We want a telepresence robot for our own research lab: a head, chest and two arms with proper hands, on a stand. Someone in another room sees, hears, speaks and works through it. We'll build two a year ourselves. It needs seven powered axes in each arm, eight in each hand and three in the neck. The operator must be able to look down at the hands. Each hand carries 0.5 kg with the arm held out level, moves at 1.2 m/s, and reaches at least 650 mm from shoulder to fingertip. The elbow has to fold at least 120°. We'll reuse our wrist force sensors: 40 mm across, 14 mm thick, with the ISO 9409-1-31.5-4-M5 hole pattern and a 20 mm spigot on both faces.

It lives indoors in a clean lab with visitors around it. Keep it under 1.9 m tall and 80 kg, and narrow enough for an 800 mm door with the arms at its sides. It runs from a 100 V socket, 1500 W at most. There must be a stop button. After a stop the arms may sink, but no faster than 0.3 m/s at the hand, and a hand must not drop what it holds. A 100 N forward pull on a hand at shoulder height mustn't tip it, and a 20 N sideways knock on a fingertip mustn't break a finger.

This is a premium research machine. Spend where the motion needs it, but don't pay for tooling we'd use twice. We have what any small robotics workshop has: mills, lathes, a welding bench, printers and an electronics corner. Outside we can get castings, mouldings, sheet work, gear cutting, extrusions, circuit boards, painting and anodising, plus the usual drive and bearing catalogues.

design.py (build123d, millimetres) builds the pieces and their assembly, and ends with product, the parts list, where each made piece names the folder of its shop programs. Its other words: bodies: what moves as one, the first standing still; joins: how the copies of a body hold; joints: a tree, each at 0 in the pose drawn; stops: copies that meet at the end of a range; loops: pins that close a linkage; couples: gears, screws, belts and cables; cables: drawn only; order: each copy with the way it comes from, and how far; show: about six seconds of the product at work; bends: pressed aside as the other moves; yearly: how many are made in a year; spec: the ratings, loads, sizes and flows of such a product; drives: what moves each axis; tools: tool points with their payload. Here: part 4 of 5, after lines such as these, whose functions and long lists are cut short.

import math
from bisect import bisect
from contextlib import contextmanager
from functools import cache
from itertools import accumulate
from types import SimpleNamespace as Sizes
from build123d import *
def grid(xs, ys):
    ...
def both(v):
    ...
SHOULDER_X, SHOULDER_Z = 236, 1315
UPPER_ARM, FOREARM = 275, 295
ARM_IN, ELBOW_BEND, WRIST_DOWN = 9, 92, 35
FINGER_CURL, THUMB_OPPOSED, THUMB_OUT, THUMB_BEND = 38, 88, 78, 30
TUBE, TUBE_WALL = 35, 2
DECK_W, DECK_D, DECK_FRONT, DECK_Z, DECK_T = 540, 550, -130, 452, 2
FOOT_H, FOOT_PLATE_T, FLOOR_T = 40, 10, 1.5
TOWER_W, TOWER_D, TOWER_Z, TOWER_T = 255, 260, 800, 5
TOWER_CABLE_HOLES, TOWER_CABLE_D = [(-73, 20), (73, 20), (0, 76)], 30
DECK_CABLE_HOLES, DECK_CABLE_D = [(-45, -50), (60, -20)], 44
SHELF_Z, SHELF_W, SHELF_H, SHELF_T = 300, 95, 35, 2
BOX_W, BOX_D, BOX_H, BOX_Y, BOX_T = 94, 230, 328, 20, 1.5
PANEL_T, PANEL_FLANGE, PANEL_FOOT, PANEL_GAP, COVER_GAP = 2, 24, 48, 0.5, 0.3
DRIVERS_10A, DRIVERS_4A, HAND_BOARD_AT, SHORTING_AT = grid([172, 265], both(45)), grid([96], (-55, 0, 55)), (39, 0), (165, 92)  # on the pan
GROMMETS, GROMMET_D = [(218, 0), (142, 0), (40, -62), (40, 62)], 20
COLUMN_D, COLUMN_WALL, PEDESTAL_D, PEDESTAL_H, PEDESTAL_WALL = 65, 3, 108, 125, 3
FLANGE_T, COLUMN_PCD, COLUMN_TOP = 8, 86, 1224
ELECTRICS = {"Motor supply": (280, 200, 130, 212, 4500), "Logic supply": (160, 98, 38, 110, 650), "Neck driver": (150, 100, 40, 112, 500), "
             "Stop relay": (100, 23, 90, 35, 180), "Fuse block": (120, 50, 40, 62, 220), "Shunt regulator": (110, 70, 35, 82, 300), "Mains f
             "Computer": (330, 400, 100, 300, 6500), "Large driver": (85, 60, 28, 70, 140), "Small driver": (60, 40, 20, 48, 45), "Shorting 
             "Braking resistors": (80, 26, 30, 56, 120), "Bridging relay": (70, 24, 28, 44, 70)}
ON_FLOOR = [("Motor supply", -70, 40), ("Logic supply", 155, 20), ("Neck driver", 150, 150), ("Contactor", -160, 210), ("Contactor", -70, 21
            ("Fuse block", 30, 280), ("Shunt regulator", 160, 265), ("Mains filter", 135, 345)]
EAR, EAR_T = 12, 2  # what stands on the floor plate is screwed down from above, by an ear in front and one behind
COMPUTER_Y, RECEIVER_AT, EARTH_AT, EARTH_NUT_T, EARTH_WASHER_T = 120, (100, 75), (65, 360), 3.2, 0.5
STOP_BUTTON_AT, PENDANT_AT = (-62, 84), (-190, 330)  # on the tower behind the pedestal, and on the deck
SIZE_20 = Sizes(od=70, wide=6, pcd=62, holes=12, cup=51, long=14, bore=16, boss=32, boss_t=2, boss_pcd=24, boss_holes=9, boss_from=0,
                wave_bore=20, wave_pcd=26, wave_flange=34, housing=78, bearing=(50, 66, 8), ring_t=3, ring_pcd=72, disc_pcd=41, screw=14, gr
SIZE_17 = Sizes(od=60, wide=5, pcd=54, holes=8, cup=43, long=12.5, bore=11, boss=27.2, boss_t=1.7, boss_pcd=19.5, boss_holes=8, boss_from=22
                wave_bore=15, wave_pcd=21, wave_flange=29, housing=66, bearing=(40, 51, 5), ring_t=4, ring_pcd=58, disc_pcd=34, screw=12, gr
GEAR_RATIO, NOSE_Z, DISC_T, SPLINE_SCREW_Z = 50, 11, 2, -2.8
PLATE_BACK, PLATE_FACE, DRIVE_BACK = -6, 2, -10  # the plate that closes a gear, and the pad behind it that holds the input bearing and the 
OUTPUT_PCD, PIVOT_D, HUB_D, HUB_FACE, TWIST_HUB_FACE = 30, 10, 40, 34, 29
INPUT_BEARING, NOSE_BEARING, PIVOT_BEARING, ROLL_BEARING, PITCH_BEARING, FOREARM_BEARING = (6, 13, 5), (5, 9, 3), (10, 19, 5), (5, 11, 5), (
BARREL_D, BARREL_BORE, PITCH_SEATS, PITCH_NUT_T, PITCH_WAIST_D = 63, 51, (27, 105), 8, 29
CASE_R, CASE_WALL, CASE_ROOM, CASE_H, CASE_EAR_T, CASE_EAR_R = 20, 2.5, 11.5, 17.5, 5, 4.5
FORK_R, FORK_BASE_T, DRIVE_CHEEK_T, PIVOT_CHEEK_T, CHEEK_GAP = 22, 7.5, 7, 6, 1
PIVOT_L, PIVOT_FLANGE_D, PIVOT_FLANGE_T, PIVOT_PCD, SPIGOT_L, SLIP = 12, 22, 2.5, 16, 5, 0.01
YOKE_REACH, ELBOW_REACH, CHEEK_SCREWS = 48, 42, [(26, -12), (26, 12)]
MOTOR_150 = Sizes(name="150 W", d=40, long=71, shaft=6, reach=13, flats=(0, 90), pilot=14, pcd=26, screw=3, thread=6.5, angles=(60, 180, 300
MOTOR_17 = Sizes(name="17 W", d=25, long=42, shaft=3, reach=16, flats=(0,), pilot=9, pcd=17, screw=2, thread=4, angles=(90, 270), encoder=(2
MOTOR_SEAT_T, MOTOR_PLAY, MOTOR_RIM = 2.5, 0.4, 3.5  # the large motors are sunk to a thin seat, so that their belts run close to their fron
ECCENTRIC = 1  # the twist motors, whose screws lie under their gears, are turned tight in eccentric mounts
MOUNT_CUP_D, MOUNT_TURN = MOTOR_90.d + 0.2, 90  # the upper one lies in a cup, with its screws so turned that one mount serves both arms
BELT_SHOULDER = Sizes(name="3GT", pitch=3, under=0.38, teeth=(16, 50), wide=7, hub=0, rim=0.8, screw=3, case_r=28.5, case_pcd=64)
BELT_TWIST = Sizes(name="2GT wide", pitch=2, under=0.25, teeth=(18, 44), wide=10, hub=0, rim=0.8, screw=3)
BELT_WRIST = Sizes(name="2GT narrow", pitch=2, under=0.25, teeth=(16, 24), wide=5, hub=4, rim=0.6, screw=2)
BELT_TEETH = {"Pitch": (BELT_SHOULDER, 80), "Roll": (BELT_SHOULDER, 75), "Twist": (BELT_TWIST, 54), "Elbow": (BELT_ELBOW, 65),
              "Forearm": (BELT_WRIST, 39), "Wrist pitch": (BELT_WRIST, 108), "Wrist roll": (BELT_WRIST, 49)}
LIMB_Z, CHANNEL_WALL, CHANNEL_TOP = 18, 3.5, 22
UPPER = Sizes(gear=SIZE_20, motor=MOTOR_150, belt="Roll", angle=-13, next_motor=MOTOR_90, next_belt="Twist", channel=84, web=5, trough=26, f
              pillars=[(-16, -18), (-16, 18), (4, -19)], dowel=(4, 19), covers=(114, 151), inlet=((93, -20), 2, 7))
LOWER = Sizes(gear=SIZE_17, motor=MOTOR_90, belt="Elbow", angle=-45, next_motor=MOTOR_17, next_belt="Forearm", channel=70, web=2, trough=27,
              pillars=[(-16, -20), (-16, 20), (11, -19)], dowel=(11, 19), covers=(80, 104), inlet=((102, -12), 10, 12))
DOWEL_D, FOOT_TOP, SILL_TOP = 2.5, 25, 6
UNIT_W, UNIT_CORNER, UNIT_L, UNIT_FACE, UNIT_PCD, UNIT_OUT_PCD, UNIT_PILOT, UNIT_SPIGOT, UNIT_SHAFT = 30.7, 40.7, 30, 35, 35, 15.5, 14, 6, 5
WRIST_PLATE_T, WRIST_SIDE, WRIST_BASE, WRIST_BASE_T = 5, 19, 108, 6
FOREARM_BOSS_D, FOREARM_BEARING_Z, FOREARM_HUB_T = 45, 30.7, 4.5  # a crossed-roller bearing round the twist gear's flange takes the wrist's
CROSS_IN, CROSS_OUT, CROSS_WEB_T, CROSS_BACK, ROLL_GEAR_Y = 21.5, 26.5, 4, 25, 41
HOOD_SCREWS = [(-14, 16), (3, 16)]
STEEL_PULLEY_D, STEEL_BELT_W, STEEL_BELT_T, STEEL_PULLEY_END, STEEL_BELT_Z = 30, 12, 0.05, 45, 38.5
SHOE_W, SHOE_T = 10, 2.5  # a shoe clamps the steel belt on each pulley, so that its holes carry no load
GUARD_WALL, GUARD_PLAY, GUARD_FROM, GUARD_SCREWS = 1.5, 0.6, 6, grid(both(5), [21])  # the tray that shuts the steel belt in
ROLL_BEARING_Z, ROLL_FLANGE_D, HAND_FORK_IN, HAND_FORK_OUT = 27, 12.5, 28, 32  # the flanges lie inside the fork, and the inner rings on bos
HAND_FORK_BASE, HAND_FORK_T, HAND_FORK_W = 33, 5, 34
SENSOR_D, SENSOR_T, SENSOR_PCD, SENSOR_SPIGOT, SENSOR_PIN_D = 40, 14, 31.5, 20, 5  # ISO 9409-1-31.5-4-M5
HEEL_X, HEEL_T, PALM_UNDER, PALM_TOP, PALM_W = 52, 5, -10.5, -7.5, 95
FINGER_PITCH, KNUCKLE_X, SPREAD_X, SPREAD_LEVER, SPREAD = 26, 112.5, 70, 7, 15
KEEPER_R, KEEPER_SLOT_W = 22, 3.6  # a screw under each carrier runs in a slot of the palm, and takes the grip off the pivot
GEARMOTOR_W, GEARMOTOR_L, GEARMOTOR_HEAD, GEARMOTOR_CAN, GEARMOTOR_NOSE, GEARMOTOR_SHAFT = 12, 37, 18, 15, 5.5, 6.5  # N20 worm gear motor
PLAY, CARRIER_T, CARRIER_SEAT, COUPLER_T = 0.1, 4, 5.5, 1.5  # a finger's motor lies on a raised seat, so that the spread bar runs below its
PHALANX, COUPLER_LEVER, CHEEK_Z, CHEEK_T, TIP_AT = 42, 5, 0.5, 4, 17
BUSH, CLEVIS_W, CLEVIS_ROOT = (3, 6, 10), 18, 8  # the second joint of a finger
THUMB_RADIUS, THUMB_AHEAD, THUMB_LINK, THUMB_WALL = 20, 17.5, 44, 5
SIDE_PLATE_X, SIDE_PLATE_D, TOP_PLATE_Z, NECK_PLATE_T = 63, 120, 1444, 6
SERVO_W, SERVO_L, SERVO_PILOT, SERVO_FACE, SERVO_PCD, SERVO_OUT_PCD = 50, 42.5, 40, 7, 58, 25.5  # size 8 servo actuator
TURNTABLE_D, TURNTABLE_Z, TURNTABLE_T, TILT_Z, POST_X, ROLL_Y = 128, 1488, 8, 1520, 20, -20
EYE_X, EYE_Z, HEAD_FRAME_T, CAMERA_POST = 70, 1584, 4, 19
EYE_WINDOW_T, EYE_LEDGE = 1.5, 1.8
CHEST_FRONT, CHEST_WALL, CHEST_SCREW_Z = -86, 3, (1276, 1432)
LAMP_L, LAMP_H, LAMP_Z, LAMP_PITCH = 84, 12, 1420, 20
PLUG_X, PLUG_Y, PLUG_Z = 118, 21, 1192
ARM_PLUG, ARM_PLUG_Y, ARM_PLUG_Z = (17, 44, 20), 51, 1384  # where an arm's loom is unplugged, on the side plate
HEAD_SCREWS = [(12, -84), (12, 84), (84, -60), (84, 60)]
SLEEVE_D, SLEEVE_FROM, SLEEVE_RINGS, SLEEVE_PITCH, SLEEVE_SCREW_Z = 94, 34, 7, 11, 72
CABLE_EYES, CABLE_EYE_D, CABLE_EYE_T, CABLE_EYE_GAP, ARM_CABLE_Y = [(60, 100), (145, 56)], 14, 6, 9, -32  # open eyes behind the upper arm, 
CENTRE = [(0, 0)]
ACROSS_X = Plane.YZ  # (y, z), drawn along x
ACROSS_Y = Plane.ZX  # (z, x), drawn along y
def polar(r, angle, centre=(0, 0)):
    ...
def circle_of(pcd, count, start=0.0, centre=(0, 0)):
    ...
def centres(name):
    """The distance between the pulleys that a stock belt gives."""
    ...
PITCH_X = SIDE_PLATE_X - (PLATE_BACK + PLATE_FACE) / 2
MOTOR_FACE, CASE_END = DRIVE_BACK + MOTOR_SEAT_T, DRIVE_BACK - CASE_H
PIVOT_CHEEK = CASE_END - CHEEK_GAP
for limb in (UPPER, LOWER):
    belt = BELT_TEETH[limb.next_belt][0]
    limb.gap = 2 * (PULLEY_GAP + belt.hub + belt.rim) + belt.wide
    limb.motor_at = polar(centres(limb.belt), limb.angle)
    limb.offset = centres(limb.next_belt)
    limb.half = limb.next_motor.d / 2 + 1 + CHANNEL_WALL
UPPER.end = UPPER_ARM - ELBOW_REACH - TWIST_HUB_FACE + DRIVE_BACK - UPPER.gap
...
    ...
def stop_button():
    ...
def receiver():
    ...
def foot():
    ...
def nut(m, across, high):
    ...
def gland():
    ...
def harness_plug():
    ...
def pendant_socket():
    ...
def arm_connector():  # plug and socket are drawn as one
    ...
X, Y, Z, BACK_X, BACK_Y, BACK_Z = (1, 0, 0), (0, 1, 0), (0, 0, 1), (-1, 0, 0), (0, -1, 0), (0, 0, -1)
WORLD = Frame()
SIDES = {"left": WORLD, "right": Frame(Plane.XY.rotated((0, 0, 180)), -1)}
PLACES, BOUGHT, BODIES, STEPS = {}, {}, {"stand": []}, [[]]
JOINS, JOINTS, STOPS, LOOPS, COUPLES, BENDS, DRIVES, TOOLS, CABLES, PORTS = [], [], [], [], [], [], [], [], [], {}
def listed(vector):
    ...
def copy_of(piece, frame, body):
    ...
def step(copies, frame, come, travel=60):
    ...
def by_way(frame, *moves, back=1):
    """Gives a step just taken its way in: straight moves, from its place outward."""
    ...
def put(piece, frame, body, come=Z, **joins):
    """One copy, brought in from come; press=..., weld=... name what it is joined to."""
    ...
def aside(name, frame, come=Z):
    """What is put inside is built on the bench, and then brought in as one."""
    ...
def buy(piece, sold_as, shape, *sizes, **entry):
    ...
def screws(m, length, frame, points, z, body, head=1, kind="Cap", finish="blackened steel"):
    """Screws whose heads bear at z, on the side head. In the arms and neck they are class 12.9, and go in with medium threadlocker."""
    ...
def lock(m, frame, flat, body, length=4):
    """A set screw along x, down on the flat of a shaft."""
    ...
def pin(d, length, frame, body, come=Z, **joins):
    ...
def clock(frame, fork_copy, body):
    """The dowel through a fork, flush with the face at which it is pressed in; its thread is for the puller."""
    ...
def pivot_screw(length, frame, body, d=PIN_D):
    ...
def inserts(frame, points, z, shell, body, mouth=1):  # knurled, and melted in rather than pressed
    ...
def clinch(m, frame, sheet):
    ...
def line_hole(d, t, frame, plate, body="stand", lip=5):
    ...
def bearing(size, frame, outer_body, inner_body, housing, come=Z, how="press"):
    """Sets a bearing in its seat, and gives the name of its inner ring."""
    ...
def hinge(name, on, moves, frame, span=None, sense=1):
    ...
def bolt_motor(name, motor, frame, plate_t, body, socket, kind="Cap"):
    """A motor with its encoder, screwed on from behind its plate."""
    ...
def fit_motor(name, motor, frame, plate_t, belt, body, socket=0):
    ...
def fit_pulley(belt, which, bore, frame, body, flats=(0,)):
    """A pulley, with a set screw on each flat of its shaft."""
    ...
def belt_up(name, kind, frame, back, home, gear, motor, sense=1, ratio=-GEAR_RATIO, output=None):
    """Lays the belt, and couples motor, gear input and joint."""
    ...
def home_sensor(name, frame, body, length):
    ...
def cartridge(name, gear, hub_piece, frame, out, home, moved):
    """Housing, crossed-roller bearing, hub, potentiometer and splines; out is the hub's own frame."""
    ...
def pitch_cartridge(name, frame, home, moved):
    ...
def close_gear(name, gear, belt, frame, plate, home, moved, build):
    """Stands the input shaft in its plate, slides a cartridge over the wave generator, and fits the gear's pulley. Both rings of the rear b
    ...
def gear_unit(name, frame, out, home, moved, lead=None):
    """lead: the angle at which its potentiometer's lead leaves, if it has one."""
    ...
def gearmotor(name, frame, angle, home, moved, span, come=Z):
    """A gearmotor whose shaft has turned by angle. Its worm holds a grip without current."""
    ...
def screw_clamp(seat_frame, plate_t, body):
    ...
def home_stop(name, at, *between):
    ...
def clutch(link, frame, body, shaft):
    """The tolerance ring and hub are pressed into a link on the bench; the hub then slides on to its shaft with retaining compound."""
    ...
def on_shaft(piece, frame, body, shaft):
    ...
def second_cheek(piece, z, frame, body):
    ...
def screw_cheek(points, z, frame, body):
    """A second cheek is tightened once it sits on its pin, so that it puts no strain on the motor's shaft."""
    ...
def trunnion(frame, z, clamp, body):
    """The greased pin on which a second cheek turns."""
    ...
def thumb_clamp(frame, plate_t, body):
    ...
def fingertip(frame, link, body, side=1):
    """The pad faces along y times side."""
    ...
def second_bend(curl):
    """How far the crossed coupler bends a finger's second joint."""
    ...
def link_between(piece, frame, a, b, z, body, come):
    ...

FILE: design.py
def finger(name, seat_frame, home):
    """seat_frame lies on the plate, under the knuckle. The coupler's pins are greased."""
    first, second, coupler, knuckle = f"{name} proximal", f"{name} distal", f"{name} coupler", seat_frame.at(0, GEARMOTOR_W / 2, GEARMOTOR_W / 2, up=Y)
    proximal = knuckle.turn(FINGER_CURL)
    distal = proximal.at(PHALANX).turn(second_bend(FINGER_CURL))
    pins = (COUPLER_LEVER, -COUPLER_LEVER), polar(math.hypot(COUPLER_LEVER, COUPLER_LEVER), FINGER_CURL + second_bend(FINGER_CURL) + 45, polar(PHALANX, FINGER_CURL))
    shaft = gearmotor(name, knuckle, FINGER_CURL, home, first, (-FINGER_CURL, 90 - FINGER_CURL))
    link = on_shaft("Proximal link", proximal, first, shaft)
    second_cheek("Knuckle cheek", FAR_CHEEK_Z, proximal, first)
    bush = buy("Finger bush", "oiled sintered bronze bush ISO 2795, 3 x 6 x 10", sleeve, BUSH[0] + 0.04, BUSH[1] + 0.02, *BUSH_Z, material="sintered bronze")
    put(bush, proximal.at(PHALANX), first, BACK_Z, press=link)
    clamp = put("Knuckle clamp", seat_frame, home)
    trunnion(knuckle, EAR_FACE_Z, clamp, home)
    screw_cheek(KNUCKLE_CHEEK_SCREWS, FAR_CHEEK_Z, proximal, first)
    home_stop(name, -FINGER_CURL, link, clamp)
    link = put("Distal link", distal, second, X)
    pin(PIN_D, CLEVIS_W, distal.at(z=CLEVIS[0]), second, press=link)
    fingertip(distal, link, second)
    middle = EAR_FACE_Z - PLAY - COUPLER_T / 2
    link_between("Finger coupler", knuckle, *pins, middle - COUPLER_T / 2, coupler, BACK_Z)
    for p, body in zip(pins, (home, second)):
        pivot_screw(round(COUPLER_T + 2 * PLAY, 1), knuckle.at(*p).flip(EAR_FACE_Z), body)
    hinge(f"{name} second joint", first, second, distal.at(z=-GEARMOTOR_W / 2))
    hinge(coupler, home, coupler, knuckle.at(*pins[0], middle))
    LOOPS.append({"between": [coupler, second], "at": listed(knuckle.point(*pins[1], middle)), "axis": listed(knuckle.way(*Z))})

def thumb(side, seat_frame, plate, palm):
    """seat_frame lies on the palm's underside, over the first shaft."""
    base, link, end = (f"{side} thumb {n}" for n in ("base", "link", "end"))
    opposition, swing, curl = (f"{side} thumb {n}" for n in ("opposition", "swing", "curl"))
    first = seat_frame.at(0, -GEARMOTOR_W / 2, GEARMOTOR_W / 2, up=BACK_Y)
    root = first.turn(THUMB_OPPOSED)
    second = root.at(THUMB_RADIUS, GEARMOTOR_W / 2, THUMB_AHEAD, up=Y, along=Z)
    third = second.turn(THUMB_OUT).at(THUMB_LINK, 0, CHEEK_Z)
    shaft = gearmotor(opposition, first, THUMB_OPPOSED, palm, base, (-THUMB_OPPOSED, 90 - THUMB_OPPOSED))
    with aside(f"{side} thumb", root):
        base_copy = put(root.own("Thumb base"), root, base)
        clutch(base_copy, root.at(z=CHEEK_Z), base, shaft)
        shaft = gearmotor(swing, second, THUMB_OUT, base, link, (20 - THUMB_OUT, 90 - THUMB_OUT), BACK_Z)
        thumb_clamp(second, THUMB_WALL, base)
        link_copy = on_shaft("Thumb link", second.turn(THUMB_OUT), link, shaft)
        with aside(end, third, BACK_Z):
            shaft = gearmotor(curl, third, -THUMB_BEND, link, end, (THUMB_BEND - 80, THUMB_BEND))
            end_copy = on_shaft("Thumb end", third.turn(-THUMB_BEND), end, shaft)
            fingertip(third.turn(-THUMB_BEND), end_copy, end, -1)
        thumb_clamp(third, CHEEK_T, link)
        for piece, points, frame, body in (("Thumb link cheek", LINK_CHEEK_SCREWS, second.turn(THUMB_OUT), link), ("Thumb end cheek", END_CHEEK_SCREWS, third.turn(-THUMB_BEND), end)):
            second_cheek(piece, THUMB_CHEEK_Z, frame, body)
            screw_cheek(points, THUMB_CHEEK_Z, frame, body)
    second_cheek("Thumb base cheek", FAR_CHEEK_Z, root, base)
    clamp = put(root.own("Opposition clamp"), seat_frame, palm)
    by_way(seat_frame, (-9, 0, 0), (0, 0, 100))
    trunnion(first, EAR_FACE_Z, clamp, palm)
    screw_cheek(BASE_CHEEK_SCREWS, FAR_CHEEK_Z, root, base)
    home_stop(opposition, -THUMB_OPPOSED, base_copy, plate)
    home_stop(swing, 90 - THUMB_OUT, link_copy, base_copy)
    home_stop(curl, THUMB_BEND - 80, end_copy, link_copy)


def hand(side, frame):
    palm, bar, plate_t = f"{side} hand", f"{side} spread bar", PALM_TOP - PALM_UNDER
    carriers = {"index": f"{side} index carrier", "little": f"{side} little carrier"}
    fork_copy, ahead = put("Hand fork", frame, palm), frame.at(up=X, along=Z).plain()
    for way in both(1):
        lug = frame.at(up=(0, 0, way))
        bearing(ROLL_BEARING, lug.at(z=ROLL_BEARING_Z), palm, f"{side} wrist cross", fork_copy)
        by_way(lug, (0, 0, -15), (-60, 0, 0))
    pin(SENSOR_PIN_D, 10, ahead.at(*SENSOR_PIN, HAND_FORK_BASE), palm, press=fork_copy)
    put(buy("Force sensor", "six-axis force sensor 40 x 14, 5 V, with lead and plug", force_sensor, grams=55, finish="black anodised",
            threads=threads(SENSOR_SCREWS, 5, 0, 6) + threads(PALM_SCREWS, 5, SENSOR_T, SENSOR_T - 6)), ahead.at(z=HEEL_X - SENSOR_T), palm)
    screws(5, 10, ahead, SENSOR_SCREWS, HAND_FORK_BASE, palm, -1, "Button")
    plate = put(frame.own("Palm"), frame, palm, X)
    pin(SENSOR_PIN_D, 10, ahead.at(*PALM_PIN, HEEL_X + HEEL_T - 10), palm, press=plate)
    screws(5, 10, ahead, PALM_SCREWS, HEEL_X + HEEL_T, palm, 1, "Button")
    TOOLS.append({"on": plate, "at": listed(frame.point(KNUCKLE_X - 15, 0, PALM_UNDER - 20)), "payload_kg": 0.5})
    thumb_seat, spread_seat = (frame.at(SPREAD_X, way * OUTER_FINGER, PALM_UNDER, up=BACK_Z, along=(0, way, 0)) for way in both(1))
    shaft = gearmotor(f"{side} spread", spread_seat.flip(), 180, palm, carriers["little"], (0, SPREAD), BACK_Z)
    put("Motor clamp", spread_seat, palm)
    screw_clamp(spread_seat, plate_t, palm)
    for name in ("middle", "ring", "index", "little"):
        home, under = carriers.get(name, palm), frame.at(SPREAD_X, FINGERS[name], PALM_TOP + PLAY)
        seat_frame = under.at(KNUCKLE_X - SPREAD_X, 0, CARRIER_SEAT).plain()
        with aside(f"{side} {name} finger", frame):
            finger(f"{side} {name}", seat_frame, home)
            if name in carriers:
                arm_copy = put("Driven carrier" if name == "little" else "Finger carrier", under, home, BACK_Z)
                screw_clamp(seat_frame, CARRIER_SEAT, home)
            if name == "little":
                clutch(arm_copy, under.turn(-90), home, shaft)
        if name in carriers:
            keeper = pivot_screw(round(plate_t + 2 * PLAY, 1), under.at(KEEPER_R).flip(), home)
        else:
            screw_clamp(seat_frame, plate_t + PLAY + CARRIER_SEAT, home)
    home_stop(f"{side} spread", 0, keeper, plate)
    with aside(f"{side} thumb and motor", frame, BACK_Z):
        thumb(side, thumb_seat, plate, palm)
    screw_clamp(thumb_seat, plate_t, palm)
    pivot = frame.at(SPREAD_X, -OUTER_FINGER, PALM_TOP)
    pivot_screw(round(CARRIER_T + 2 * PLAY, 1), pivot, palm)
    top, pins = PALM_TOP + PLAY + CARRIER_T, ((SPREAD_X - SPREAD_LEVER, OUTER_FINGER), (SPREAD_X + SPREAD_LEVER, -OUTER_FINGER))
    link_between("Spread bar", frame, *pins, top + PLAY, bar, Z)
    for p, name in zip(pins, ("little", "index")):
        pivot_screw(round(COUPLER_T + 2 * PLAY, 1), frame.at(*p, top), carriers[name])
    hinge(f"{side} index spread", palm, carriers["index"], pivot.at(z=3))
    hinge(bar, carriers["little"], bar, frame.at(*pins[0], top + 1))
    LOOPS.append({"between": [bar, carriers["index"]], "at": listed(frame.point(*pins[1], top + 1)), "axis": listed(frame.way(*Z))})
    put("Hand cover", frame, palm)
    screws(2, 6, frame, HAND_COVER_SCREWS, PALM_TOP + WELL_FLOOR, palm)
    STEPS[-1][-1]["travel"] = 40
    return fork_copy


def cover(piece, place, at, side, points, seat_z, body, m=3, length=6):
    shell = put(piece, place, body, tuple(at.z_dir * side))
    screws(m, length, place.on(at), points, seat_z + side * WELL_FLOOR, body, side)
    STEPS[-1][-1]["travel"] = 70
    return shell


def wrist(side, centre):
    """From the forearm's twist gear to the fingertips."""
    bracket, cross, drum, palm = (f"{side} {n}" for n in ("wrist bracket", "wrist cross", "roll pulley", "hand"))
    pitch, tilted = centre.at(WRIST_SIDE, up=BACK_X, along=Y), centre.turn(WRIST_DOWN, Axis.X)
    roll, grip = tilted.on(ROLL_GEAR), tilted.turn(-90)
    put("Wrist bracket", pitch, bracket, BACK_X)
    screws(3, 16, pitch.on(ACROSS_X), circle_of(UNIT_OUT_PCD, 4, 45, (0, WRIST_SIDE)), WRIST_BASE - WRIST_BASE_T, bracket, -1, "Countersunk")
    home_sensor(f"{side} forearm twist", pitch.at(WRIST_BASE - WRIST_BASE_T, *FOREARM_HOME, up=BACK_X, along=Y), bracket, WRIST_BASE_T)
    name = f"{side} wrist pitch"
    pitch_gear = gear_unit(name, pitch, pitch.turn(-WRIST_DOWN), bracket, cross, 0)
    hinge(name, bracket, cross, pitch, (WRIST_DOWN - 35, WRIST_DOWN + 35))
    name = f"{side} wrist roll"
    with aside(cross, tilted, BACK_X):
        put(tilted.own("Wrist cross"), tilted, cross)
        gear = gear_unit(name, roll, roll, cross, drum, 90)
        motor = fit_motor(name, MOTOR_17, roll.at(centres("Wrist roll")), WRIST_PLATE_T, BELT_WRIST, cross, 90)
        hinge(name, cross, palm, tilted.flip(), (-35, 35))
        hinge(drum, cross, drum, roll)
        belt_up(name, "Wrist roll", roll, -WRIST_PLATE_T, cross, gear, motor, output=drum)
        wheel = put("Steel belt pulley", roll.at(z=UNIT_FACE).turn(90), drum)
        screws(3, 10, roll, UNIT_OUTPUT, UNIT_FACE + 4, drum)
    screws(3, 10, tilted.on(ACROSS_X), UNIT_OUTPUT, WRIST_SIDE - UNIT_FACE - CROSS_WEB_T, cross, -1)
    with aside(palm, grip, X):
        fork_copy = hand(side, grip)
    for way in both(1):
        pivot_screw(ROLL_BEARING[2], tilted.at(z=way * ROLL_BEARING_Z, up=(0, 0, way)), cross, ROLL_BEARING[0])
    piece = buy("Steel belt", f"endless belt of high-yield stainless steel {STEEL_BELT_W} x {STEEL_BELT_T}, punched twice", steel_belt, material="stainless spring steel 301", flexible=True)
    strip = copy_of(piece, tilted.at(z=-STEEL_BELT_Z, along=Y), cross)
    STEPS[-1].append({"put": [strip], "in_place": "wound"})  # slipped over both pulleys, and the gear then slid tight
    for y, body in ((0, palm), (ROLL_GEAR_Y, drum)):  # where the belt never leaves its pulley
        shoe = tilted.at(0, y, -STEEL_BELT_Z, along=Y if y else BACK_Y)
        put("Belt shoe", shoe, body)
        by_way(shoe, (2, 0, 0), (0, 0, -80))
        screws(4, 6, shoe.at(up=X, along=Z), CENTRE, STEEL_PULLEY_D / 2 + STEEL_BELT_T + SHOE_T, body, kind="Button")
        BENDS.append([strip, *STEPS[-1][-1]["put"]])  # the belt goes round with its screw
    COUPLES.append({"follows": drum, "drive": name, "between": [wheel, fork_copy], "belt": strip})
    name = f"{side} wrist pitch"
    motor = fit_motor(name, MOTOR_17, pitch.at(centres("Wrist pitch")), WRIST_PLATE_T, BELT_WRIST, bracket, -90)
    belt_up(name, "Wrist pitch", pitch, -WRIST_PLATE_T, bracket, pitch_gear, motor)
    cover(tilted.own("Steel belt guard"), tilted, Plane.XY, -1, GUARD_SCREWS, -CROSS_OUT, cross, 2.5)
    cover(tilted.own("Wrist hood"), tilted, Plane.XY, 1, HOOD_SCREWS, CROSS_OUT, cross, 2.5)
    cover("Wrist outer cover", pitch, WRIST_COVER, -1, WRIST_OUTER_SCREWS, -WRIST_PLATE_T - WRIST_SIDE, bracket)
    cover("Wrist inner cover", pitch, WRIST_COVER, 1, WRIST_INNER_SCREWS, WRIST_BASE_TOP - WRIST_SIDE, bracket, 2.5, 8)
    return Sizes(pitch=pitch, tilted=tilted, grip=grip)


def limb_drive(name, limb, pieces, frame, fork_frame, plate, home, parent, span, sense):
    """The gear, motor and belt case at the head of a limb; the hub stays with the fork."""
    drive, belt = frame.turn(limb.angle), BELT_TEETH[limb.belt][0]
    gear = close_gear(name, limb.gear, belt, drive, plate, home, parent, lambda: cartridge(name, limb.gear, pieces[0], drive, fork_frame, home, parent))
    motor = fit_motor(name, limb.motor, drive.at(centres(limb.belt), 0, MOTOR_FACE), MOTOR_SEAT_T, belt, home, 90 * (limb is LOWER))
    hinge(name, parent, home, drive, span, sense)
    belt_up(name, limb.belt, drive, DRIVE_BACK, home, gear, motor, sense, GEAR_RATIO)
    case = put(pieces[1], drive, home, BACK_Z)
    for p in case_dowels(limb):
        pin(DOWEL_D, 10, drive.at(*p, DRIVE_BACK - CASE_EAR_T), home, BACK_Z, press=case)
    screws(3, 10, drive, case_screws(limb.belt), DRIVE_BACK - CASE_EAR_T, home, -1)
    bearing(PIVOT_BEARING, drive.at(z=CASE_END), home, parent, case, BACK_Z)


def into_fork(frame, fork_copy, body):
    for cheek in (frame.flip(PIVOT_CHEEK - PIVOT_CHEEK_T), frame.at(z=HUB_FACE + DRIVE_CHEEK_T)):
        put("Pivot pin", cheek, body)
        screws(2.5, 8, cheek, PIVOT_SCREWS, PIVOT_FLANGE_T, body)
    clock(frame.at(*CLOCK_AT[0], HUB_FACE + DRIVE_CHEEK_T), fork_copy, body)
    screws(4, 14, frame, OUTPUT_SCREWS, HUB_FACE + DRIVE_CHEEK_T, body)
    by_way(frame, (0, 0, 22), (-150, 0, 0))


def onto_hub(piece, frame, reach, body):
    fork_copy, base = put(piece, frame, body, BACK_X), frame.at(reach, 0, LIMB_Z, up=BACK_X, along=BACK_Z)
    clock(base.at(*CLOCK_AT[0], FORK_BASE_T), fork_copy, body)
    screws(4, 10, base, OUTPUT_SCREWS, FORK_BASE_T - 4.2, body)
    return fork_copy


def next_motor(name, limb, piece, frame, home):
    """The motor that stands in a limb, on its eccentric mount. The upper one passes through the foot; the lower one comes by the open side of its channel."""
    foot = frame.at(limb.end, 0, LIMB_Z, up=X, along=BACK_Y)
    with aside(f"{name} motor and mount", foot):
        put(piece, foot.at(limb.offset, -ECCENTRIC, -limb.foot_t / 2, along=(-foot.hand, 0, 0)), home)
        if limb is UPPER:
            parts = bolt_motor(name, limb.next_motor, foot.at(limb.offset).turn(-MOUNT_TURN).flip(-MOTOR_SEAT_T), MOTOR_SEAT_T, home, MOUNT_TURN + 90, "Countersunk")
        else:
            parts = bolt_motor(name, limb.next_motor, foot.at(limb.offset).flip(-limb.foot_t), limb.foot_t, home, -90)
    if limb is LOWER:
        by_way(frame, (-limb.foot_t - 4, 0, 0), (0, 0, 2.5), (limb.foot_t + 3 - limb.next_motor.reach, 0, 0), (0, 0, 60))
    parts.pulley = fit_pulley(BELT_TEETH[limb.next_belt][0], 0, *parts.hub)
    return foot, parts


def lock_mount(limb, foot, home):
    """The motor is turned until its belt is tight, and its mount is locked from the open side of the channel."""
    lock(3, foot.at(limb.offset, -ECCENTRIC, -limb.foot_t / 2, along=BACK_Y), limb.mount / 2 - 0.02, home, 5)


def onto_foot(limb, foot, case, body):
    pin(DOWEL_D, 10, foot.at(*limb.dowel, -5), body, BACK_Z, press=case)


def limb_covers(limb, frame, names, body):
    return [cover(frame.own(piece), frame, LIMB_COVER, side, limb_screws(limb), limb.offset + side * limb.half, body) for piece, side in zip(names, (1, -1))]


def forearm(side, elbow):
    home, name, moved = f"{side} forearm", f"{side} forearm twist", f"{side} wrist bracket"
    frame = elbow.turn(180 + ELBOW_BEND)
    centre = frame.at(FOREARM, 0, LIMB_Z, up=Y, along=BACK_Z).turn(-ARM_IN, Axis.Y)
    plate = put(frame.own("Forearm frame"), frame, home)
    foot, motor = next_motor(name, LOWER, "Forearm motor mount", frame, home)
    drive, out = foot.at(z=LOWER.gap + WRIST_PLATE_T), centre.at(0, WRIST_BASE + FOREARM_HUB_T + UNIT_FACE, up=BACK_Y)
    with aside(f"{name} gear", drive):
        case = put(frame.own("Forearm case"), drive, home)
        onto_foot(LOWER, foot, case, home)
        gear = gear_unit(name, drive, out, home, moved)
        with aside(f"{name} hub", drive):
            hub_copy = put("Forearm hub", out, moved)
            JOINS.append([hub_copy, bearing(FOREARM_BEARING, drive.at(z=FOREARM_BEARING_Z), home, moved, case, BACK_Z, "glue"), "press"])
    hinge(name, home, moved, drive, (-180 - ARM_IN, 180 - ARM_IN))
    belt_up(name, "Forearm", drive, -WRIST_PLATE_T, home, gear, motor)
    screws(3, 10, foot, LOWER.pillars, -LOWER.foot_t, home, -1)
    lock_mount(LOWER, foot, home)
    limb_drive(f"{side} elbow", LOWER, ("Elbow hub", "Elbow belt case"), frame, elbow, plate, home, f"{side} elbow fork", (-ELBOW_BEND, 135 - ELBOW_BEND), 1)
    parts = wrist(side, centre)
    parts.frame = frame
    return parts


def upper_arm(side, hanging, yoke, elbow):
    home, name, moved = f"{side} upper arm", f"{side} upper arm twist", f"{side} elbow fork"
    frame = hanging.at(0, -LIMB_Z, up=Y, along=BACK_Z)
    plate = put(frame.own("Upper arm frame"), frame, home)
    foot, motor = next_motor(name, UPPER, "Twist motor mount", frame, home)
    drive = foot.at(z=UPPER.gap - DRIVE_BACK)
    with aside(f"{name} gear", drive):
        case = put(frame.own("Twist case"), drive, home)
        onto_foot(UPPER, foot, case, home)
        gear = close_gear(name, SIZE_17, BELT_TWIST, drive, case, home, moved, lambda: cartridge(name, SIZE_17, "Twist hub", drive, drive, home, moved))
    hinge(name, home, moved, drive, (-180, 180))
    belt_up(name, "Twist", drive, DRIVE_BACK, home, gear, motor)
    screws(4, 16, foot, UPPER.pillars, -UPPER.foot_t, home, -1)
    lock_mount(UPPER, foot, home)
    limb_drive(f"{side} shoulder roll", UPPER, ("Roll hub", "Shoulder belt case"), frame, yoke, plate, home, f"{side} yoke", (0, 180 + ARM_IN), -1)
    return frame, onto_hub("Elbow fork", elbow, ELBOW_REACH, moved)


def shoulder(side, world):
    """The chest's side plate with the pitch drive."""
    name, frame = f"{side} shoulder pitch", world.at(PITCH_X, 0, SHOULDER_Z, up=X, along=BACK_Z)
    with aside(f"{side} side plate", world):
        plate = put("Side plate", frame, "stand")
        gear = close_gear(name, SIZE_20, BELT_SHOULDER, frame, plate, "stand", f"{side} yoke", lambda: pitch_cartridge(name, frame, "stand", f"{side} yoke"))
        motor = fit_motor(name, MOTOR_150, frame.at(centres("Pitch"), 0, MOTOR_FACE), MOTOR_SEAT_T, BELT_SHOULDER, "stand", -90)
        hinge(name, "stand", f"{side} yoke", frame, (-180, 180), -1)
        belt_up(name, "Pitch", frame, DRIVE_BACK, "stand", gear, motor, -1)
        put("Pitch belt guard", frame, "stand", BACK_Z)
        screws(3, 10, frame, case_screws("Pitch"), DRIVE_BACK - CASE_EAR_T, "stand", -1)
        plug = frame.at(SHOULDER_Z - ARM_PLUG_Z, ARM_PLUG_Y, PLATE_FACE)
        put(buy("Arm connector", "hybrid rectangular connector, 12 poles 13 A and 72 poles 3 A, keyed", arm_connector, grams=45, finish="aluminium"), plug, "stand")
        screws(3, 10, plug, ARM_PLUG_SCREWS, 3, "stand")
        PORTS[f"{side} arm connector"] = plug
        put("Shoulder sleeve", frame, "stand")
        for way in both(1):
            screws(3, 8, frame.on(ACROSS_Y), [(SLEEVE_SCREW_Z, 0)], way * (BARREL_D / 2 + WELL_FLOOR), "stand", way)
    screws(5, 16, world, SIDE_PLATE_FEET[2:], COLUMN_TOP - FLANGE_T, "stand", -1)


def arm(side, world):
    centre, yoke_body, elbow_body = world.at(SHOULDER_X, 0, SHOULDER_Z), f"{side} yoke", f"{side} elbow fork"
    hanging = centre.turn(ARM_IN, Axis.Y)
    yoke, elbow = centre.at(0, -LIMB_Z, up=Y, along=BACK_X), hanging.at(LIMB_Z, 0, -UPPER_ARM, up=BACK_X, along=Z)
    yoke_copy = onto_hub("Shoulder yoke", yoke, YOKE_REACH, yoke_body)
    with aside(f"{side} upper arm", world, X):
        upper, fork_copy = upper_arm(side, hanging, yoke, elbow)
        outer, _ = limb_covers(UPPER, upper, ("Upper arm cover", "Upper arm liner"), f"{side} upper arm")
        for x, z in CABLE_EYES:  # these are slit, and grip the loom
            line_hole(CABLE_EYE_D, CABLE_EYE_T, upper.at(x - CABLE_EYE_T / 2, ARM_CABLE_Y, z, up=X, along=Y), outer, f"{side} upper arm", 2)
    into_fork(yoke, yoke_copy, yoke_body)
    with aside(f"{side} forearm", elbow, BACK_X):
        lower = forearm(side, elbow)
    into_fork(elbow, fork_copy, elbow_body)
    for way, z, shell in ((1, HUB_FACE + DRIVE_CHEEK_T, "Elbow inner shell"), (-1, PIVOT_CHEEK - PIVOT_CHEEK_T, "Elbow outer shell")):
        cover("Shoulder cap", yoke.at(z=z, up=(0, 0, way)), Plane.XY, 1, CHEEK_SCREWS, 0, yoke_body, 3, 8)
        cover(elbow.own(shell), elbow, Plane.XY, way, CHEEK_SCREWS, z, elbow_body, 3, 8)
    limb_covers(LOWER, lower.frame, ("Forearm bottom", "Forearm top"), f"{side} forearm")
    return Sizes(yoke=yoke, upper=upper, elbow=elbow, lower=lower.frame, pitch=lower.pitch, tilted=lower.tilted, grip=lower.grip)


def servo(name, frame, home, moved, span):
    sold_as = "servo actuator FHA-8C-50 24 V with absolute encoder"
    case = copy_of(buy("Neck servo case", sold_as, servo_case, grams=330, finish="black anodised", threads=threads(SERVO_SCREWS, 3, 0, -10)), frame, home)
    output = copy_of(buy("Neck servo output", sold_as, output_flange, 33.5, -8, SERVO_FACE, SERVO_SPIGOT, SERVO_OUTPUT, grams=70, finish="blackened steel", threads=threads(SERVO_OUTPUT, 3, SERVO_FACE, SERVO_FACE - 7)), frame, moved)
    step([case, output], frame, BACK_Z)
    screws(3, 10, frame, SERVO_SCREWS, NECK_PLATE_T - 3.2, home)
    hinge(name, home, moved, frame, both(span))
    DRIVES.append({"joint": name, "by": [case, output], "rated": 1.5, "peak": 3.3, "speed": 300})
    PORTS[name] = (home, frame.at(0, SERVO_W / 2 + 1, 9 - SERVO_L, up=Y))


def neck_and_head():
    pan, tilt, facing = WORLD.at(z=TOP_PLATE_Z), WORLD.at(POST_X, 0, TILT_Z, up=X, along=BACK_Z), WORLD.on(FACING)
    roll, shells = tilt.on(ROLL_SERVO), WORLD.on(HEAD)
    with aside("top plate", pan):
        put("Top plate", pan, "stand")
        servo("neck pan", pan, "stand", "neck", 45)
    screws(4, 14, pan, SIDE_PLATE_HEADS, NECK_PLATE_T, "stand")
    with aside("turntable", pan):
        put("Turntable", pan.at(z=SERVO_FACE), "neck")
        put("Neck post", tilt, "neck", BACK_X)
        screws(3, 14, WORLD, POST_SCREWS, TURNTABLE_Z - TURNTABLE_T, "neck", -1)
    screws(3, 16, pan, SERVO_OUTPUT, SERVO_FACE + 11, "neck")
    servo("neck tilt", tilt, "neck", "neck link", 36)
    put("Neck link", tilt, "neck link")
    screws(3, 10, tilt, SERVO_OUTPUT, SERVO_FACE + NECK_LINK_T, "neck link")
    servo("neck roll", roll, "neck link", "head", 30)
    plate = roll.at(z=SERVO_FACE)
    with aside("jaw and eyes", WORLD):
        jaw = put("Jaw shell", WORLD, "head")
        inserts(facing, JAW_SCREWS, HEAD_FRAME_FRONT, jaw, "head", -1)
        for side in both(1):
            ear = WORLD.on(EARS).at(*MICROPHONE_AT, side * MICROPHONE_Y, up=(0, 0, side))
            put(buy("Microphone", "electret microphone 9.7 x 5", dowel, MICROPHONE_D, MICROPHONE_T, grams=1, finish="aluminium"), ear, "head", BACK_Z, glue=jaw)
            PORTS["microphone", side] = ("head", ear.flip())
        with aside("eyes", WORLD):
            put("Head frame", plate, "head")
            for side in both(1):
                eye = plate.at(0, side * EYE_X, HEAD_FRAME_T + CAMERA_POST).turn(90)
                put(buy("Camera", "board camera 22 x 22 with M12 lens, 5 V", camera, grams=25, finish="black plastic", threads=threads(CAMERA_SCREWS, 2, 0, CAMERA_T)), eye, "head")
                screws(2, 8, eye, CAMERA_SCREWS, -HEAD_FRAME_T, "head", -1)
                put("Eye board", eye.at(z=CAMERA_T), "head")
                screws(2, 6, eye, CAMERA_SCREWS, CAMERA_T + BOARD_T, "head")
                PORTS["camera", side], PORTS["eye board", side] = ("head", eye.flip(-6)), ("head", eye.at(*EYE_PADS).flip(CAMERA_T))
        screws(3, 8, facing, JAW_SCREWS, -ROLL_FACE_Y, "head", -1)
        STEPS[-1][-1]["travel"] = 200
    by_way(WORLD, (0, -2.5, 0), (0, 0, 120))
    screws(3, 10, plate, SERVO_OUTPUT, HEAD_FRAME_T, "head")
    with aside("visor", facing):
        visor = put("Visor", WORLD, "head")
        inserts(facing, VISOR_SCREWS, HEAD_FRAME_FRONT, visor, "head", -1)
        for side in both(1):
            put("Eye window", WORLD.on(eye_plane(side)).at(z=-EYE_WINDOW_T), "head", glue=visor)
    screws(3, 8, facing, VISOR_SCREWS, -ROLL_FACE_Y, "head", -1)
    STEPS[-1][-1]["travel"] = 200
    with aside("crown", shells):
        inserts(shells, HEAD_SCREWS, 0, put("Crown", WORLD, "head"), "head", -1)
    screws(3, 6, shells, HEAD_SCREWS, -WELL_FLOOR, "head", -1)
    STEPS[-1][-1]["travel"] = 90


def chest_shells():
    for piece, world in (("Chest front", WORLD), ("Chest back", WORLD.turn(180))):
        facing = world.on(FACING)
        with aside(piece.lower(), facing):
            shell = put(piece, world, "stand")
            if world is WORLD:
                put("Lamp window", facing.at(0, LAMP_Z, -CHEST_FRONT - CHEST_WALL), "stand", glue=shell)
                inserts(facing, LAMP_SCREWS, LAMP_BOARD_Y, shell, "stand", -1)
                inserts(facing, SPEAKER_SCREWS, SPEAKER_Y, shell, "stand", -1)
                put("Lamp board", facing.at(0, LAMP_Z, LAMP_BOARD_Y - BOARD_T), "stand", BACK_Z)
                screws(3, 6, facing, LAMP_SCREWS, LAMP_BOARD_Y - BOARD_T, "stand", -1)
                put("Speaker baffle", facing.at(0, SPEAKER_SCREWS[0][1], SPEAKER_Y - BAFFLE_T), "stand", BACK_Z)
                put(buy("Speaker", "speaker 70 x 24, 8 ohm 2 W", speaker, grams=30, finish="black plastic"), facing.at(0, SPEAKER_SCREWS[0][1]).flip(SPEAKER_Y - BAFFLE_T), "stand")
                screws(3, 8, facing, SPEAKER_SCREWS, SPEAKER_Y - BAFFLE_T - 2, "stand", -1)
            else:
                for x in both(PLUG_X):
                    put(buy("Harness plug", "high-density circular connector, M16 panel thread with two flats, 55 poles", harness_plug, grams=60, finish="aluminium", threads=[thread(16, (0, 0, 0), (0, 0, 14), True)]), WORLD.at(x, PLUG_Y, PLUG_Z), "stand", BACK_Z)
                    put(buy("Plug nut", "ISO4035 M16x1.5", nut, 16, 24, 8), WORLD.at(x, PLUG_Y, PLUG_Z + 3), "stand")
        screws(4, 20, facing, CHEST_SCREWS, -CHEST_FRONT - 12, "stand", finish="zinc steel")


def electric(name, frame, t):
    m, taps = fixing_screw(name), {} if has_ears(name) else {"threads": threads(fixing(name), fixing_screw(name), 0, 8)}
    put(buy(name, SOLD_AS[name], cased, name, grams=ELECTRICS[name][4], finish="black paint", **taps), frame, "stand")
    screws(m, 8, frame, fixing(name), -t if taps else EAR_T, "stand", -1 if taps else 1)
    PORTS.setdefault(name, []).append(frame.at(z=ELECTRICS[name][2] + TERMINAL_H))


SOLD_AS = {"Motor supply": "power supply 100-240 V to 48 V 32 A 1500 W, fused, terminals covered", "Logic supply": "power supply 100-240 V to 12 V 10 A and 5 V 6 A, fused, terminals covered", "Neck driver": "three-axis servo driver, 48 V in, 24 V 4 A out",
           "Contactor": "DC contactor 48 V 40 A, coil 12 V", "Stop relay": "two-channel safety relay 12 V with watchdog input, contacts 6 A", "Fuse block": "fuse block 6 x 15 A", "Shunt regulator": "shunt regulator 56 V 300 W",
           "Mains filter": "mains inlet with switch, fuse and filter 250 V 16 A, terminals covered", "Computer": "industrial PC 2.4 GHz with PCI backplane, analogue and counter cards, 100-240 V",
           "Large driver": "DC servo driver 48 V 10 A", "Small driver": "DC servo driver 48 V 4 A", "Shorting relay": "relay module, 8 change-over contacts 48 V 16 A, coils 12 V",
           "Braking resistors": "bank of wirewound resistors 10 W in aluminium: 2 x 2.4, 2 x 0.68, 2 x 3.3 and 3 x 15 ohm",
           "Bridging relay": "off-delay relay 0.3 s without auxiliary supply, 2 change-over contacts 48 V 16 A, coil 12 V"}

def stand():
    def ring(z, corners, posts, names):
        (x0, y0), (x1, y1) = corners[0], corners[-1]
        rails = [put(names[0], WORLD.at(x0 + TUBE / 2, y, z, up=X, along=BACK_Z), "stand", X, weld=[posts[x0, y], posts[x1, y]]) for y in (y0, y1)]
        return rails + [put(names[1], WORLD.at(x, y0 + TUBE / 2, z, up=Y, along=BACK_Z), "stand", X, weld=[posts[x, y0], posts[x, y1]]) for x in (x0, x1)]

    deck = put("Deck plate", WORLD.at(z=DECK_UNDER), "stand")
    for p in DECK_NUTS:  # unplated, as the deck is welded and painted after them
        clinch(4, WORLD.at(*p).flip(DECK_UNDER), deck)
    legs = {p: put("Leg", WORLD.at(*p, LEG_Z, along=Y if p[1] < 0 else BACK_Y), "stand", BACK_Z, weld=deck) for p in LEGS}
    rails = ring(DECK_UNDER - TUBE / 2, LEGS, legs, ("Cross rail", "Side rail"))
    JOINS.extend([rail, deck, "weld"] for rail in rails)
    bearer = WORLD.at(TUBE - DECK_W / 2, (TOWER_D - TUBE) / 2, DECK_UNDER - TUBE / 2, up=X, along=BACK_Z)  # under the tower's rear posts
    put("Cross rail", bearer, "stand", X, weld=[deck, *rails[2:]])
    for world, x in zip(SIDES.values(), (LEGS[-1][0], LEGS[0][0])):
        put("Shelf rail", world.at(DECK_W / 2 - TUBE, 0, SHELF_Z).at(0, DECK_MIDDLE), "stand", BACK_Z, weld=[legs[p] for p in LEGS if p[0] == x])
    with aside("floor", WORLD, BACK_Z):
        floor = put("Floor plate", WORLD.at(z=LEG_Z + TUBE), "stand")
        for p in FLOOR_NUTS:
            clinch(4, WORLD.at(*p).flip(LEG_Z + TUBE), floor)
    JOINS.extend([rail, floor, "weld"] for rail in ring(LEG_Z + TUBE / 2, LEGS, legs, ("Cross rail", "Side rail")))
    for p in LEGS:
        put("Toe plate" if p[1] < 0 else "Foot plate", WORLD.at(*p, FOOT_H), "stand", BACK_Z, weld=legs[p])
    corners = grid(both((TOWER_W - TUBE) / 2), both((TOWER_D - TUBE) / 2))
    with aside("tower", WORLD):
        top = put("Tower plate", WORLD.at(z=TOWER_UNDER), "stand")
        posts = {p: put("Tower post", WORLD.at(*p, DECK_Z, along=Y if p[1] < 0 else BACK_Y), "stand", BACK_Z, weld=[top, deck]) for p in corners}
        JOINS.extend([rail, top, "weld"] for rail in ring(TOWER_UNDER - TUBE / 2, corners, posts, ("Tower cross rail", "Tower side rail")))
    for points, d, t, z, plate in ((DECK_CABLE_HOLES, DECK_CABLE_D, DECK_T, DECK_UNDER, deck), (TOWER_CABLE_HOLES, TOWER_CABLE_D, TOWER_T, TOWER_UNDER, top)):
        for p in points:
            line_hole(d, t, WORLD.at(*p, z), plate)
    for k, p in enumerate(FEET):
        with aside(f"foot {k + 1}", WORLD, BACK_Z):
            put(buy("Foot", "levelling foot 50, M10", foot, grams=110, finish="black rubber", threads=[thread(10, (0, 0, 24), (0, 0, FOOT_H + 16), True)]), WORLD.at(*p), "stand")
            put(buy("Foot nut", "ISO4035 M10", nut, 10, 16, 5), WORLD.at(*p, FOOT_H - 5), "stand")


def column():
    with aside("column", WORLD):
        base = put("Column foot", WORLD.at(z=TOWER_Z), "stand")
        tube = put("Column tube", WORLD.at(z=TOWER_Z + FLANGE_T), "stand", weld=base)
        skirt = put("Pedestal tube", WORLD.at(z=TOWER_Z + FLANGE_T), "stand", weld=base)
        put("Pedestal ring", WORLD.at(z=TOWER_Z + PEDESTAL_H - FLANGE_T), "stand", weld=[skirt, tube])
        put("Column head", WORLD.at(z=COLUMN_TOP - FLANGE_T), "stand", weld=tube)
    screws(8, 16, WORLD, circle_of(COLUMN_PCD, 4, 45), TOWER_UNDER, "stand", -1)
    by_way(WORLD, (0, 0, -70), (0, -250, 0))


def driver_box(side, world):
    panel = world.at(BOX_X, BOX_Y, DECK_Z, up=X, along=Z)
    with aside(f"{side} driver panel", world, X):
        plate = put("Driver panel", panel, "stand")
        spots = [(HAND_BOARD_AT[0] + x, y) for x, y in HAND_BOARD_HOLES]
        for p in spots:
            put(buy("Standoff", "STANDOFF M3x8", sleeve, 3, 4.2, 0, 8), panel.at(*p), "stand", BACK_Z, press=plate)
        for way, (x, z) in grid(both(1), COVER_SCREWS):
            clinch(3, panel.at(x, way * (BOX_D / 2 - BOX_T - COVER_GAP - PANEL_T), z, up=(0, -way, 0)), plate)
        for p in GROMMETS:
            line_hole(GROMMET_D, PANEL_T, panel.at(*p), plate)
        for name, p in ON_PANEL:
            electric(name, panel.at(*p, PANEL_T), PANEL_T)
        put("Hand driver board", panel.at(*HAND_BOARD_AT, 8), "stand")
        screws(3, 6, panel, spots, 8 + BOARD_T, "stand")
    screws(4, 6, world.at(BOX_X, BOX_Y), PANEL_FEET, DECK_Z + PANEL_T, "stand", kind="Button")
    put("Driver cover", panel.flip(BOX_W), "stand", BACK_Z)
    for way in both(1):
        screws(3, 6, panel.on(ACROSS_Y), [(z, x) for x, z in COVER_SCREWS], way * BOX_D / 2, "stand", way, "Button")
    return panel


def equipment():
    screws(4, 8, WORLD, [EARTH_AT], FLOOR_Z - FLOOR_T, "stand", -1)
    put(buy("Toothed washer", "toothed lock washer DIN 6798 A 4.3", sleeve, 4.3, 8, 0, EARTH_WASHER_T, material="steel C45"), WORLD.at(*EARTH_AT, FLOOR_Z), "stand")
    put(buy("Earth nut", "ISO4032 M4", nut, 4, 7, EARTH_NUT_T), WORLD.at(*EARTH_AT, FLOOR_Z + EARTH_WASHER_T), "stand")
    for name, x, y in ON_FLOOR:
        electric(name, WORLD.at(x, y, FLOOR_Z), FLOOR_T)
        by_way(WORLD, (0, 0, 2 if name == "Motor supply" else 100), (math.copysign(600, x), 0, 0), back=2)
    electric("Computer", WORLD.at(0, COMPUTER_Y, SHELF_Z + SHELF_T), SHELF_T)
    by_way(WORLD, (0, -450, 0), back=2)
    button = WORLD.at(*STOP_BUTTON_AT, TOWER_Z)
    put(buy("Stop button", "latching emergency stop switch in its box, two channels 24 V 3 A", stop_button, grams=180, finish="red plastic", threads=threads(STOP_BUTTON_SCREWS, 4, 0, 8) + threads(CENTRE, 12, 0, 8)), button, "stand")
    screws(4, 10, button, STOP_BUTTON_SCREWS, -TOWER_T, "stand", -1)
    by_way(WORLD, (0, 0, -70), (0, 250, 0))
    put(buy("Cable gland", "cable gland M12 x 1.5", gland, grams=5, finish="black plastic", threads=[thread(12, (0, 0, 0), (0, 0, -8), True)]), button.flip(), "stand")
    pendant = WORLD.at(*PENDANT_AT).flip(DECK_Z)
    put(buy("Pendant socket", "circular socket M16, 4 poles, with bridging plug, for a stop pendant", pendant_socket, grams=40, finish="aluminium", threads=[thread(16, (0, 0, 0), (0, 0, 14), True)]), pendant, "stand", BACK_Z)
    put(buy("Plug nut", "ISO4035 M16x1.5", nut, 16, 24, 8), pendant.at(z=DECK_T), "stand")
    by_way(WORLD, (0, 0, -40), (0, 200, 0))
    aerial = WORLD.at(*RECEIVER_AT, TOWER_Z)
    put(buy("Radio receiver", "wireless network adapter on its bracket, 5 V", receiver, grams=120, finish="white plastic"), aerial, "stand")
    screws(4, 8, aerial, grid([-20], both(10)), 3, "stand")


stand()
equipment()
PANELS = {side: driver_box(side, world) for side, world in SIDES.items()}
column()
for side, world in SIDES.items():
    shoulder(side, world)
neck_and_head()
chest_shells()
ARMS = {side: arm(side, world) for side, world in SIDES.items()}


# ======== Cables
# Rails: mains 100 V 15 A from the fused inlet to both supplies and the computer, its earth to a stud on the floor plate;
#   48 V 32 A from the motor supply through two contactors in series, the fuse block and the shunt regulator;
#   12 V 10 A for the hand driver boards and the relays, and 5 V 6 A for sensors and lamps, from the logic supply.
# Stop: the two channels of the button and the pendant, and the computer's watchdog, hold the stop relay, which holds both contactors and passes 12 V
#   to the hands and the shorting and bridging relays. No joint has a brake. Without current a shorting relay's normally closed contacts take each arm
#   motor off its driver and put it across its braking resistors: 2.4 + 0.68 ohm at the shoulder, 3.3 ohm at twist and elbow, 15 ohm below them.
# Each side: four 10 A drivers (shoulder pitch, roll, twist, elbow) and three 4 A drivers (forearm, wrist pitch, roll), by way of the shorting relay,
#   and one board for the hand's eight gearmotors.
# Cores, over their insulation: 1.6 for a 10 A driver, 1.1 for a 4 A one, 0.7 for a hand motor, 0.6 for signals. The black harness has 8, 6 and 16,
#   the white one 55. Both end in the arm connector. The arm's own loom starts there with 6, 6, 16 and 50, and grows thinner after each branch.
# Neck: the three-axis driver feeds its servos through the column. Cameras, microphones, speaker and lamps hang on the spiral harness, which takes
#   their signals from the computer and their 5 V from the logic supply. Every cable has its out and return cores in one sheath.
# One loom is drawn for each driver's supply, commands and motor leads, and the cable ties are left out

def cable(d, *stations, finish="black rubber"):
    """A cable through stations (body, point) or (body, point, direction). Where it leaves or joins a trunk, the trunk is spliced."""
    points, through = [s[1] for s in stations], []
    for k, (home, point, *way) in enumerate(stations):
        legs = [(b - a).normalized() for a, b in zip(points[max(k - 1, 0):k + 1], points[max(k, 1):k + 2])]
        through.append([home, [round(v, 2) for v in point], listed((way[0] if way else sum(legs, Vector())).normalized())])
    for end in (through[0][1], through[-1][1]):
        for trunk in list(CABLES):
            if k := next((k for k, station in enumerate(trunk["through"][:-1]) if station[1] == end), 0):
                CABLES.append({**trunk, "through": trunk["through"][k:]})
                trunk["through"] = trunk["through"][:k + 1]
    CABLES.append({"d": d, "finish": finish, "through": through})


def via(home, frame, *points):
    return [(home, frame.point(*p)) for p in points]


def straight(home, frame, way, *points):
    return [(home, frame.point(*p), frame.way(*way)) for p in points]


def out_of(frame, x=0):
    return "stand", frame.point(x), frame.way(*Z)


def into(frame, x=0, home="stand"):
    return home, frame.point(x), frame.way(*BACK_Z)


def socket(name):
    home, frame = PORTS[name]
    return into(frame, 0, home)


def sensor_lead(name, frame, points, end):
    home, port = PORTS[f"{name} sensor"]
    cable(1.2, (home, port.point(), port.way(*Z)), *via(home, frame, *points), end)


def jumper(d, a, b, rise=35, finish="black rubber"):
    """An arch from one terminal (frame, x) to another."""
    start, end, up = a[0].point(a[1]), b[0].point(b[1]), a[0].way(*Z)
    top = max(start.dot(up), end.dot(up)) + rise
    arch = [p + up * (top - p.dot(up)) for share in ((0.25, 0.75) if (end - start).length > 3 * rise else (0.5,)) for p in [start + (end - start) * share]]
    cable(d, out_of(*a), *(("stand", p) for p in arch), into(*b), finish=finish)


def up_front(x, hole, dx, dy):
    """Round the front of the computer, and up through a hole in the deck."""
    hx, hy = DECK_CABLE_HOLES[hole]
    return [*via("stand", WORLD, (x, -116, 378), (x, -84, 411)), *straight("stand", WORLD, Z, (hx + dx, hy + dy, DECK_Z))]


def from_computer(x, hole, dx, dy):
    return [("stand", Vector(x, COMPUTER_Y - ELECTRICS["Computer"][1] / 2 - TERMINAL_H, SHELF_Z + 42), Vector(BACK_Y)), *up_front(x, hole, dx, dy)]


def from_floor(name, at, x, hole, dx, dy):
    start = PORTS[name][0].point(at)
    return [out_of(PORTS[name][0], at), *straight("stand", WORLD, BACK_Y, ((start.X + x) / 2, start.Y - 60, 255)), *via("stand", WORLD, (x, -70, 268), (x, -118, 315)), *up_front(x, hole, dx, dy)]


def base_cables():
    unit = {name: PORTS[name][0] for name in ELECTRICS}
    first, second = PORTS["Contactor"]
    for d, a, b in ((7, (unit["Mains filter"], -20), (unit["Motor supply"], 80)), (6, (unit["Mains filter"], 20), (unit["Logic supply"], 45)),
                    (8, (unit["Motor supply"], -80), (first, -15)), (8, (first, 15), (second, -15)), (8, (second, 15), (unit["Fuse block"], -35)),
                    (6, (unit["Fuse block"], 35), (unit["Shunt regulator"], 0)), (6, (unit["Fuse block"], 20), (unit["Neck driver"], 40)),
                    (3, (unit["Stop relay"], -14), (first, 0)), (3, (unit["Stop relay"], 0), (second, 0))):
        jumper(d, a, b)
    jumper(4, (unit["Logic supply"], -45), (unit["Stop relay"], 28), 85)
    jumper(3, (unit["Mains filter"], -8), (WORLD.at(*EARTH_AT, FLOOR_Z + EARTH_WASHER_T + EARTH_NUT_T), 0), 25, "green plastic")
    rear = COMPUTER_Y + ELECTRICS["Computer"][1] / 2
    for d, name, x in ((6, "Mains filter", 8), (3, "Stop relay", 14), (5, "Neck driver", 10)):
        start = unit[name].point(x)
        cable(d, out_of(unit[name], x), *via("stand", WORLD, (0.8 * start.X, rear + 45, 270)), *straight("stand", WORLD, BACK_Y, (0.7 * start.X, rear, SHELF_Z + 45)))
    x, y = PENDANT_AT
    cable(5, *straight("stand", WORLD, BACK_Z, (x, y, DECK_Z - 14)), *via("stand", WORLD, (x + 25, y + 30, 380), (x + 65, y + 25, 310)), into(unit["Stop relay"], -28))
    x, y = STOP_BUTTON_AT
    cable(5, *from_floor("Stop relay", -7, -64, 0, 11, -9), *via("stand", WORLD, (-48, 20, 610)), *straight("stand", WORLD, Z, (x, y, TOWER_UNDER - 20), (x, y, TOWER_Z + 8)))
    x, y = TOWER_CABLE_HOLES[2]
    cable(3, *from_computer(55, 1, 14, 8), *via("stand", WORLD, (50, 50, 620)), *straight("stand", WORLD, Z, (x, y + 9, TOWER_Z)), *via("stand", WORLD, (45, y + 5, TOWER_Z + 36)),
          *straight("stand", WORLD, X, (RECEIVER_AT[0] + 4, RECEIVER_AT[1], TOWER_Z + 36)), finish="blue plastic")


def box_cables(side, world):
    """Supply and commands into a driver box; gives the arm harness as far as the top of the column."""
    panel, k, hole = PANELS[side], list(SIDES).index(side), int(world.hand > 0)
    large, small = PORTS["Large driver"][4 * k:4 * k + 4], PORTS["Small driver"][3 * k:3 * k + 3]
    through = lambda n, way, dx=0, clear=36: straight("stand", panel, way, *((GROMMETS[n][0] + dx, GROMMETS[n][1], z) for z in (1, clear)[::way[2]]))
    plug = panel.at(*HAND_BOARD_AT, 8 + BOARD_T + HAND_PLUG_H).plain()
    cable(8, *from_floor("Fuse block", 12 * k - 18, 76 * world.hand, hole, 11 * world.hand, -8), *via("stand", world, (70, 5, 560)), *through(1, Z), *via("stand", panel, (158, -23, 64)), into(large[0], 2))
    cable(6, *from_computer(40 * world.hand, hole, 0, 12), *via("stand", world, (80, -40, 489)), *through(3, Z, 0, 30), *via("stand", panel, (61, 60, 51)), into(small[2], -14), finish="light grey plastic")
    cable(5, *from_floor("Stop relay", 42 * k - 21, 88 * world.hand, hole, 12 * world.hand, 3), *via("stand", world, (80, 60, 485)), *through(2, Z, -4, 18), *via("stand", panel, (37, -50, 31)), into(plug.at(*HAND_PLUGS[0])))
    chain = [small[2], small[1], small[0], large[0], large[2], large[3], large[1]]
    for a, b in zip(chain, chain[1:]):
        jumper(4, (a, 16), (b, -6), 22)
    jumper(4, (small[1], -18), (plug.at(*HAND_PLUGS[2]), 0), 25)
    relay, join = PORTS["Shorting relay"][k], world.point(10, -4, 690)
    jumper(7, (large[1], 26), (relay, -30), 34)
    jumper(3, (plug.at(*HAND_PLUGS[0]), 4), (relay, -44), 30)
    resistors, bridge = PORTS["Braking resistors"][k], PORTS["Bridging relay"][k]
    jumper(7, (relay, 48), (resistors, -20), 40)
    jumper(5, (resistors, 20), (bridge, 16), 22)
    jumper(3, (relay, 40), (bridge, -16), 45)
    cable(5, out_of(plug.at(*HAND_PLUGS[1])), *via("stand", panel, (52, -33, 46)), *through(2, BACK_Z, 4, 20), *via("stand", world, (60, 62, 520), (18, 8, 600)), ("stand", join, Vector(Z)))
    return [out_of(relay, 28), *via("stand", panel, (206, 46, 80)), *through(0, BACK_Z), *via("stand", world, (55, 10, 645)), ("stand", join, Vector(Z)), *straight("stand", world, Z, (10, -4, TOWER_Z), (10, -4, COLUMN_TOP))]
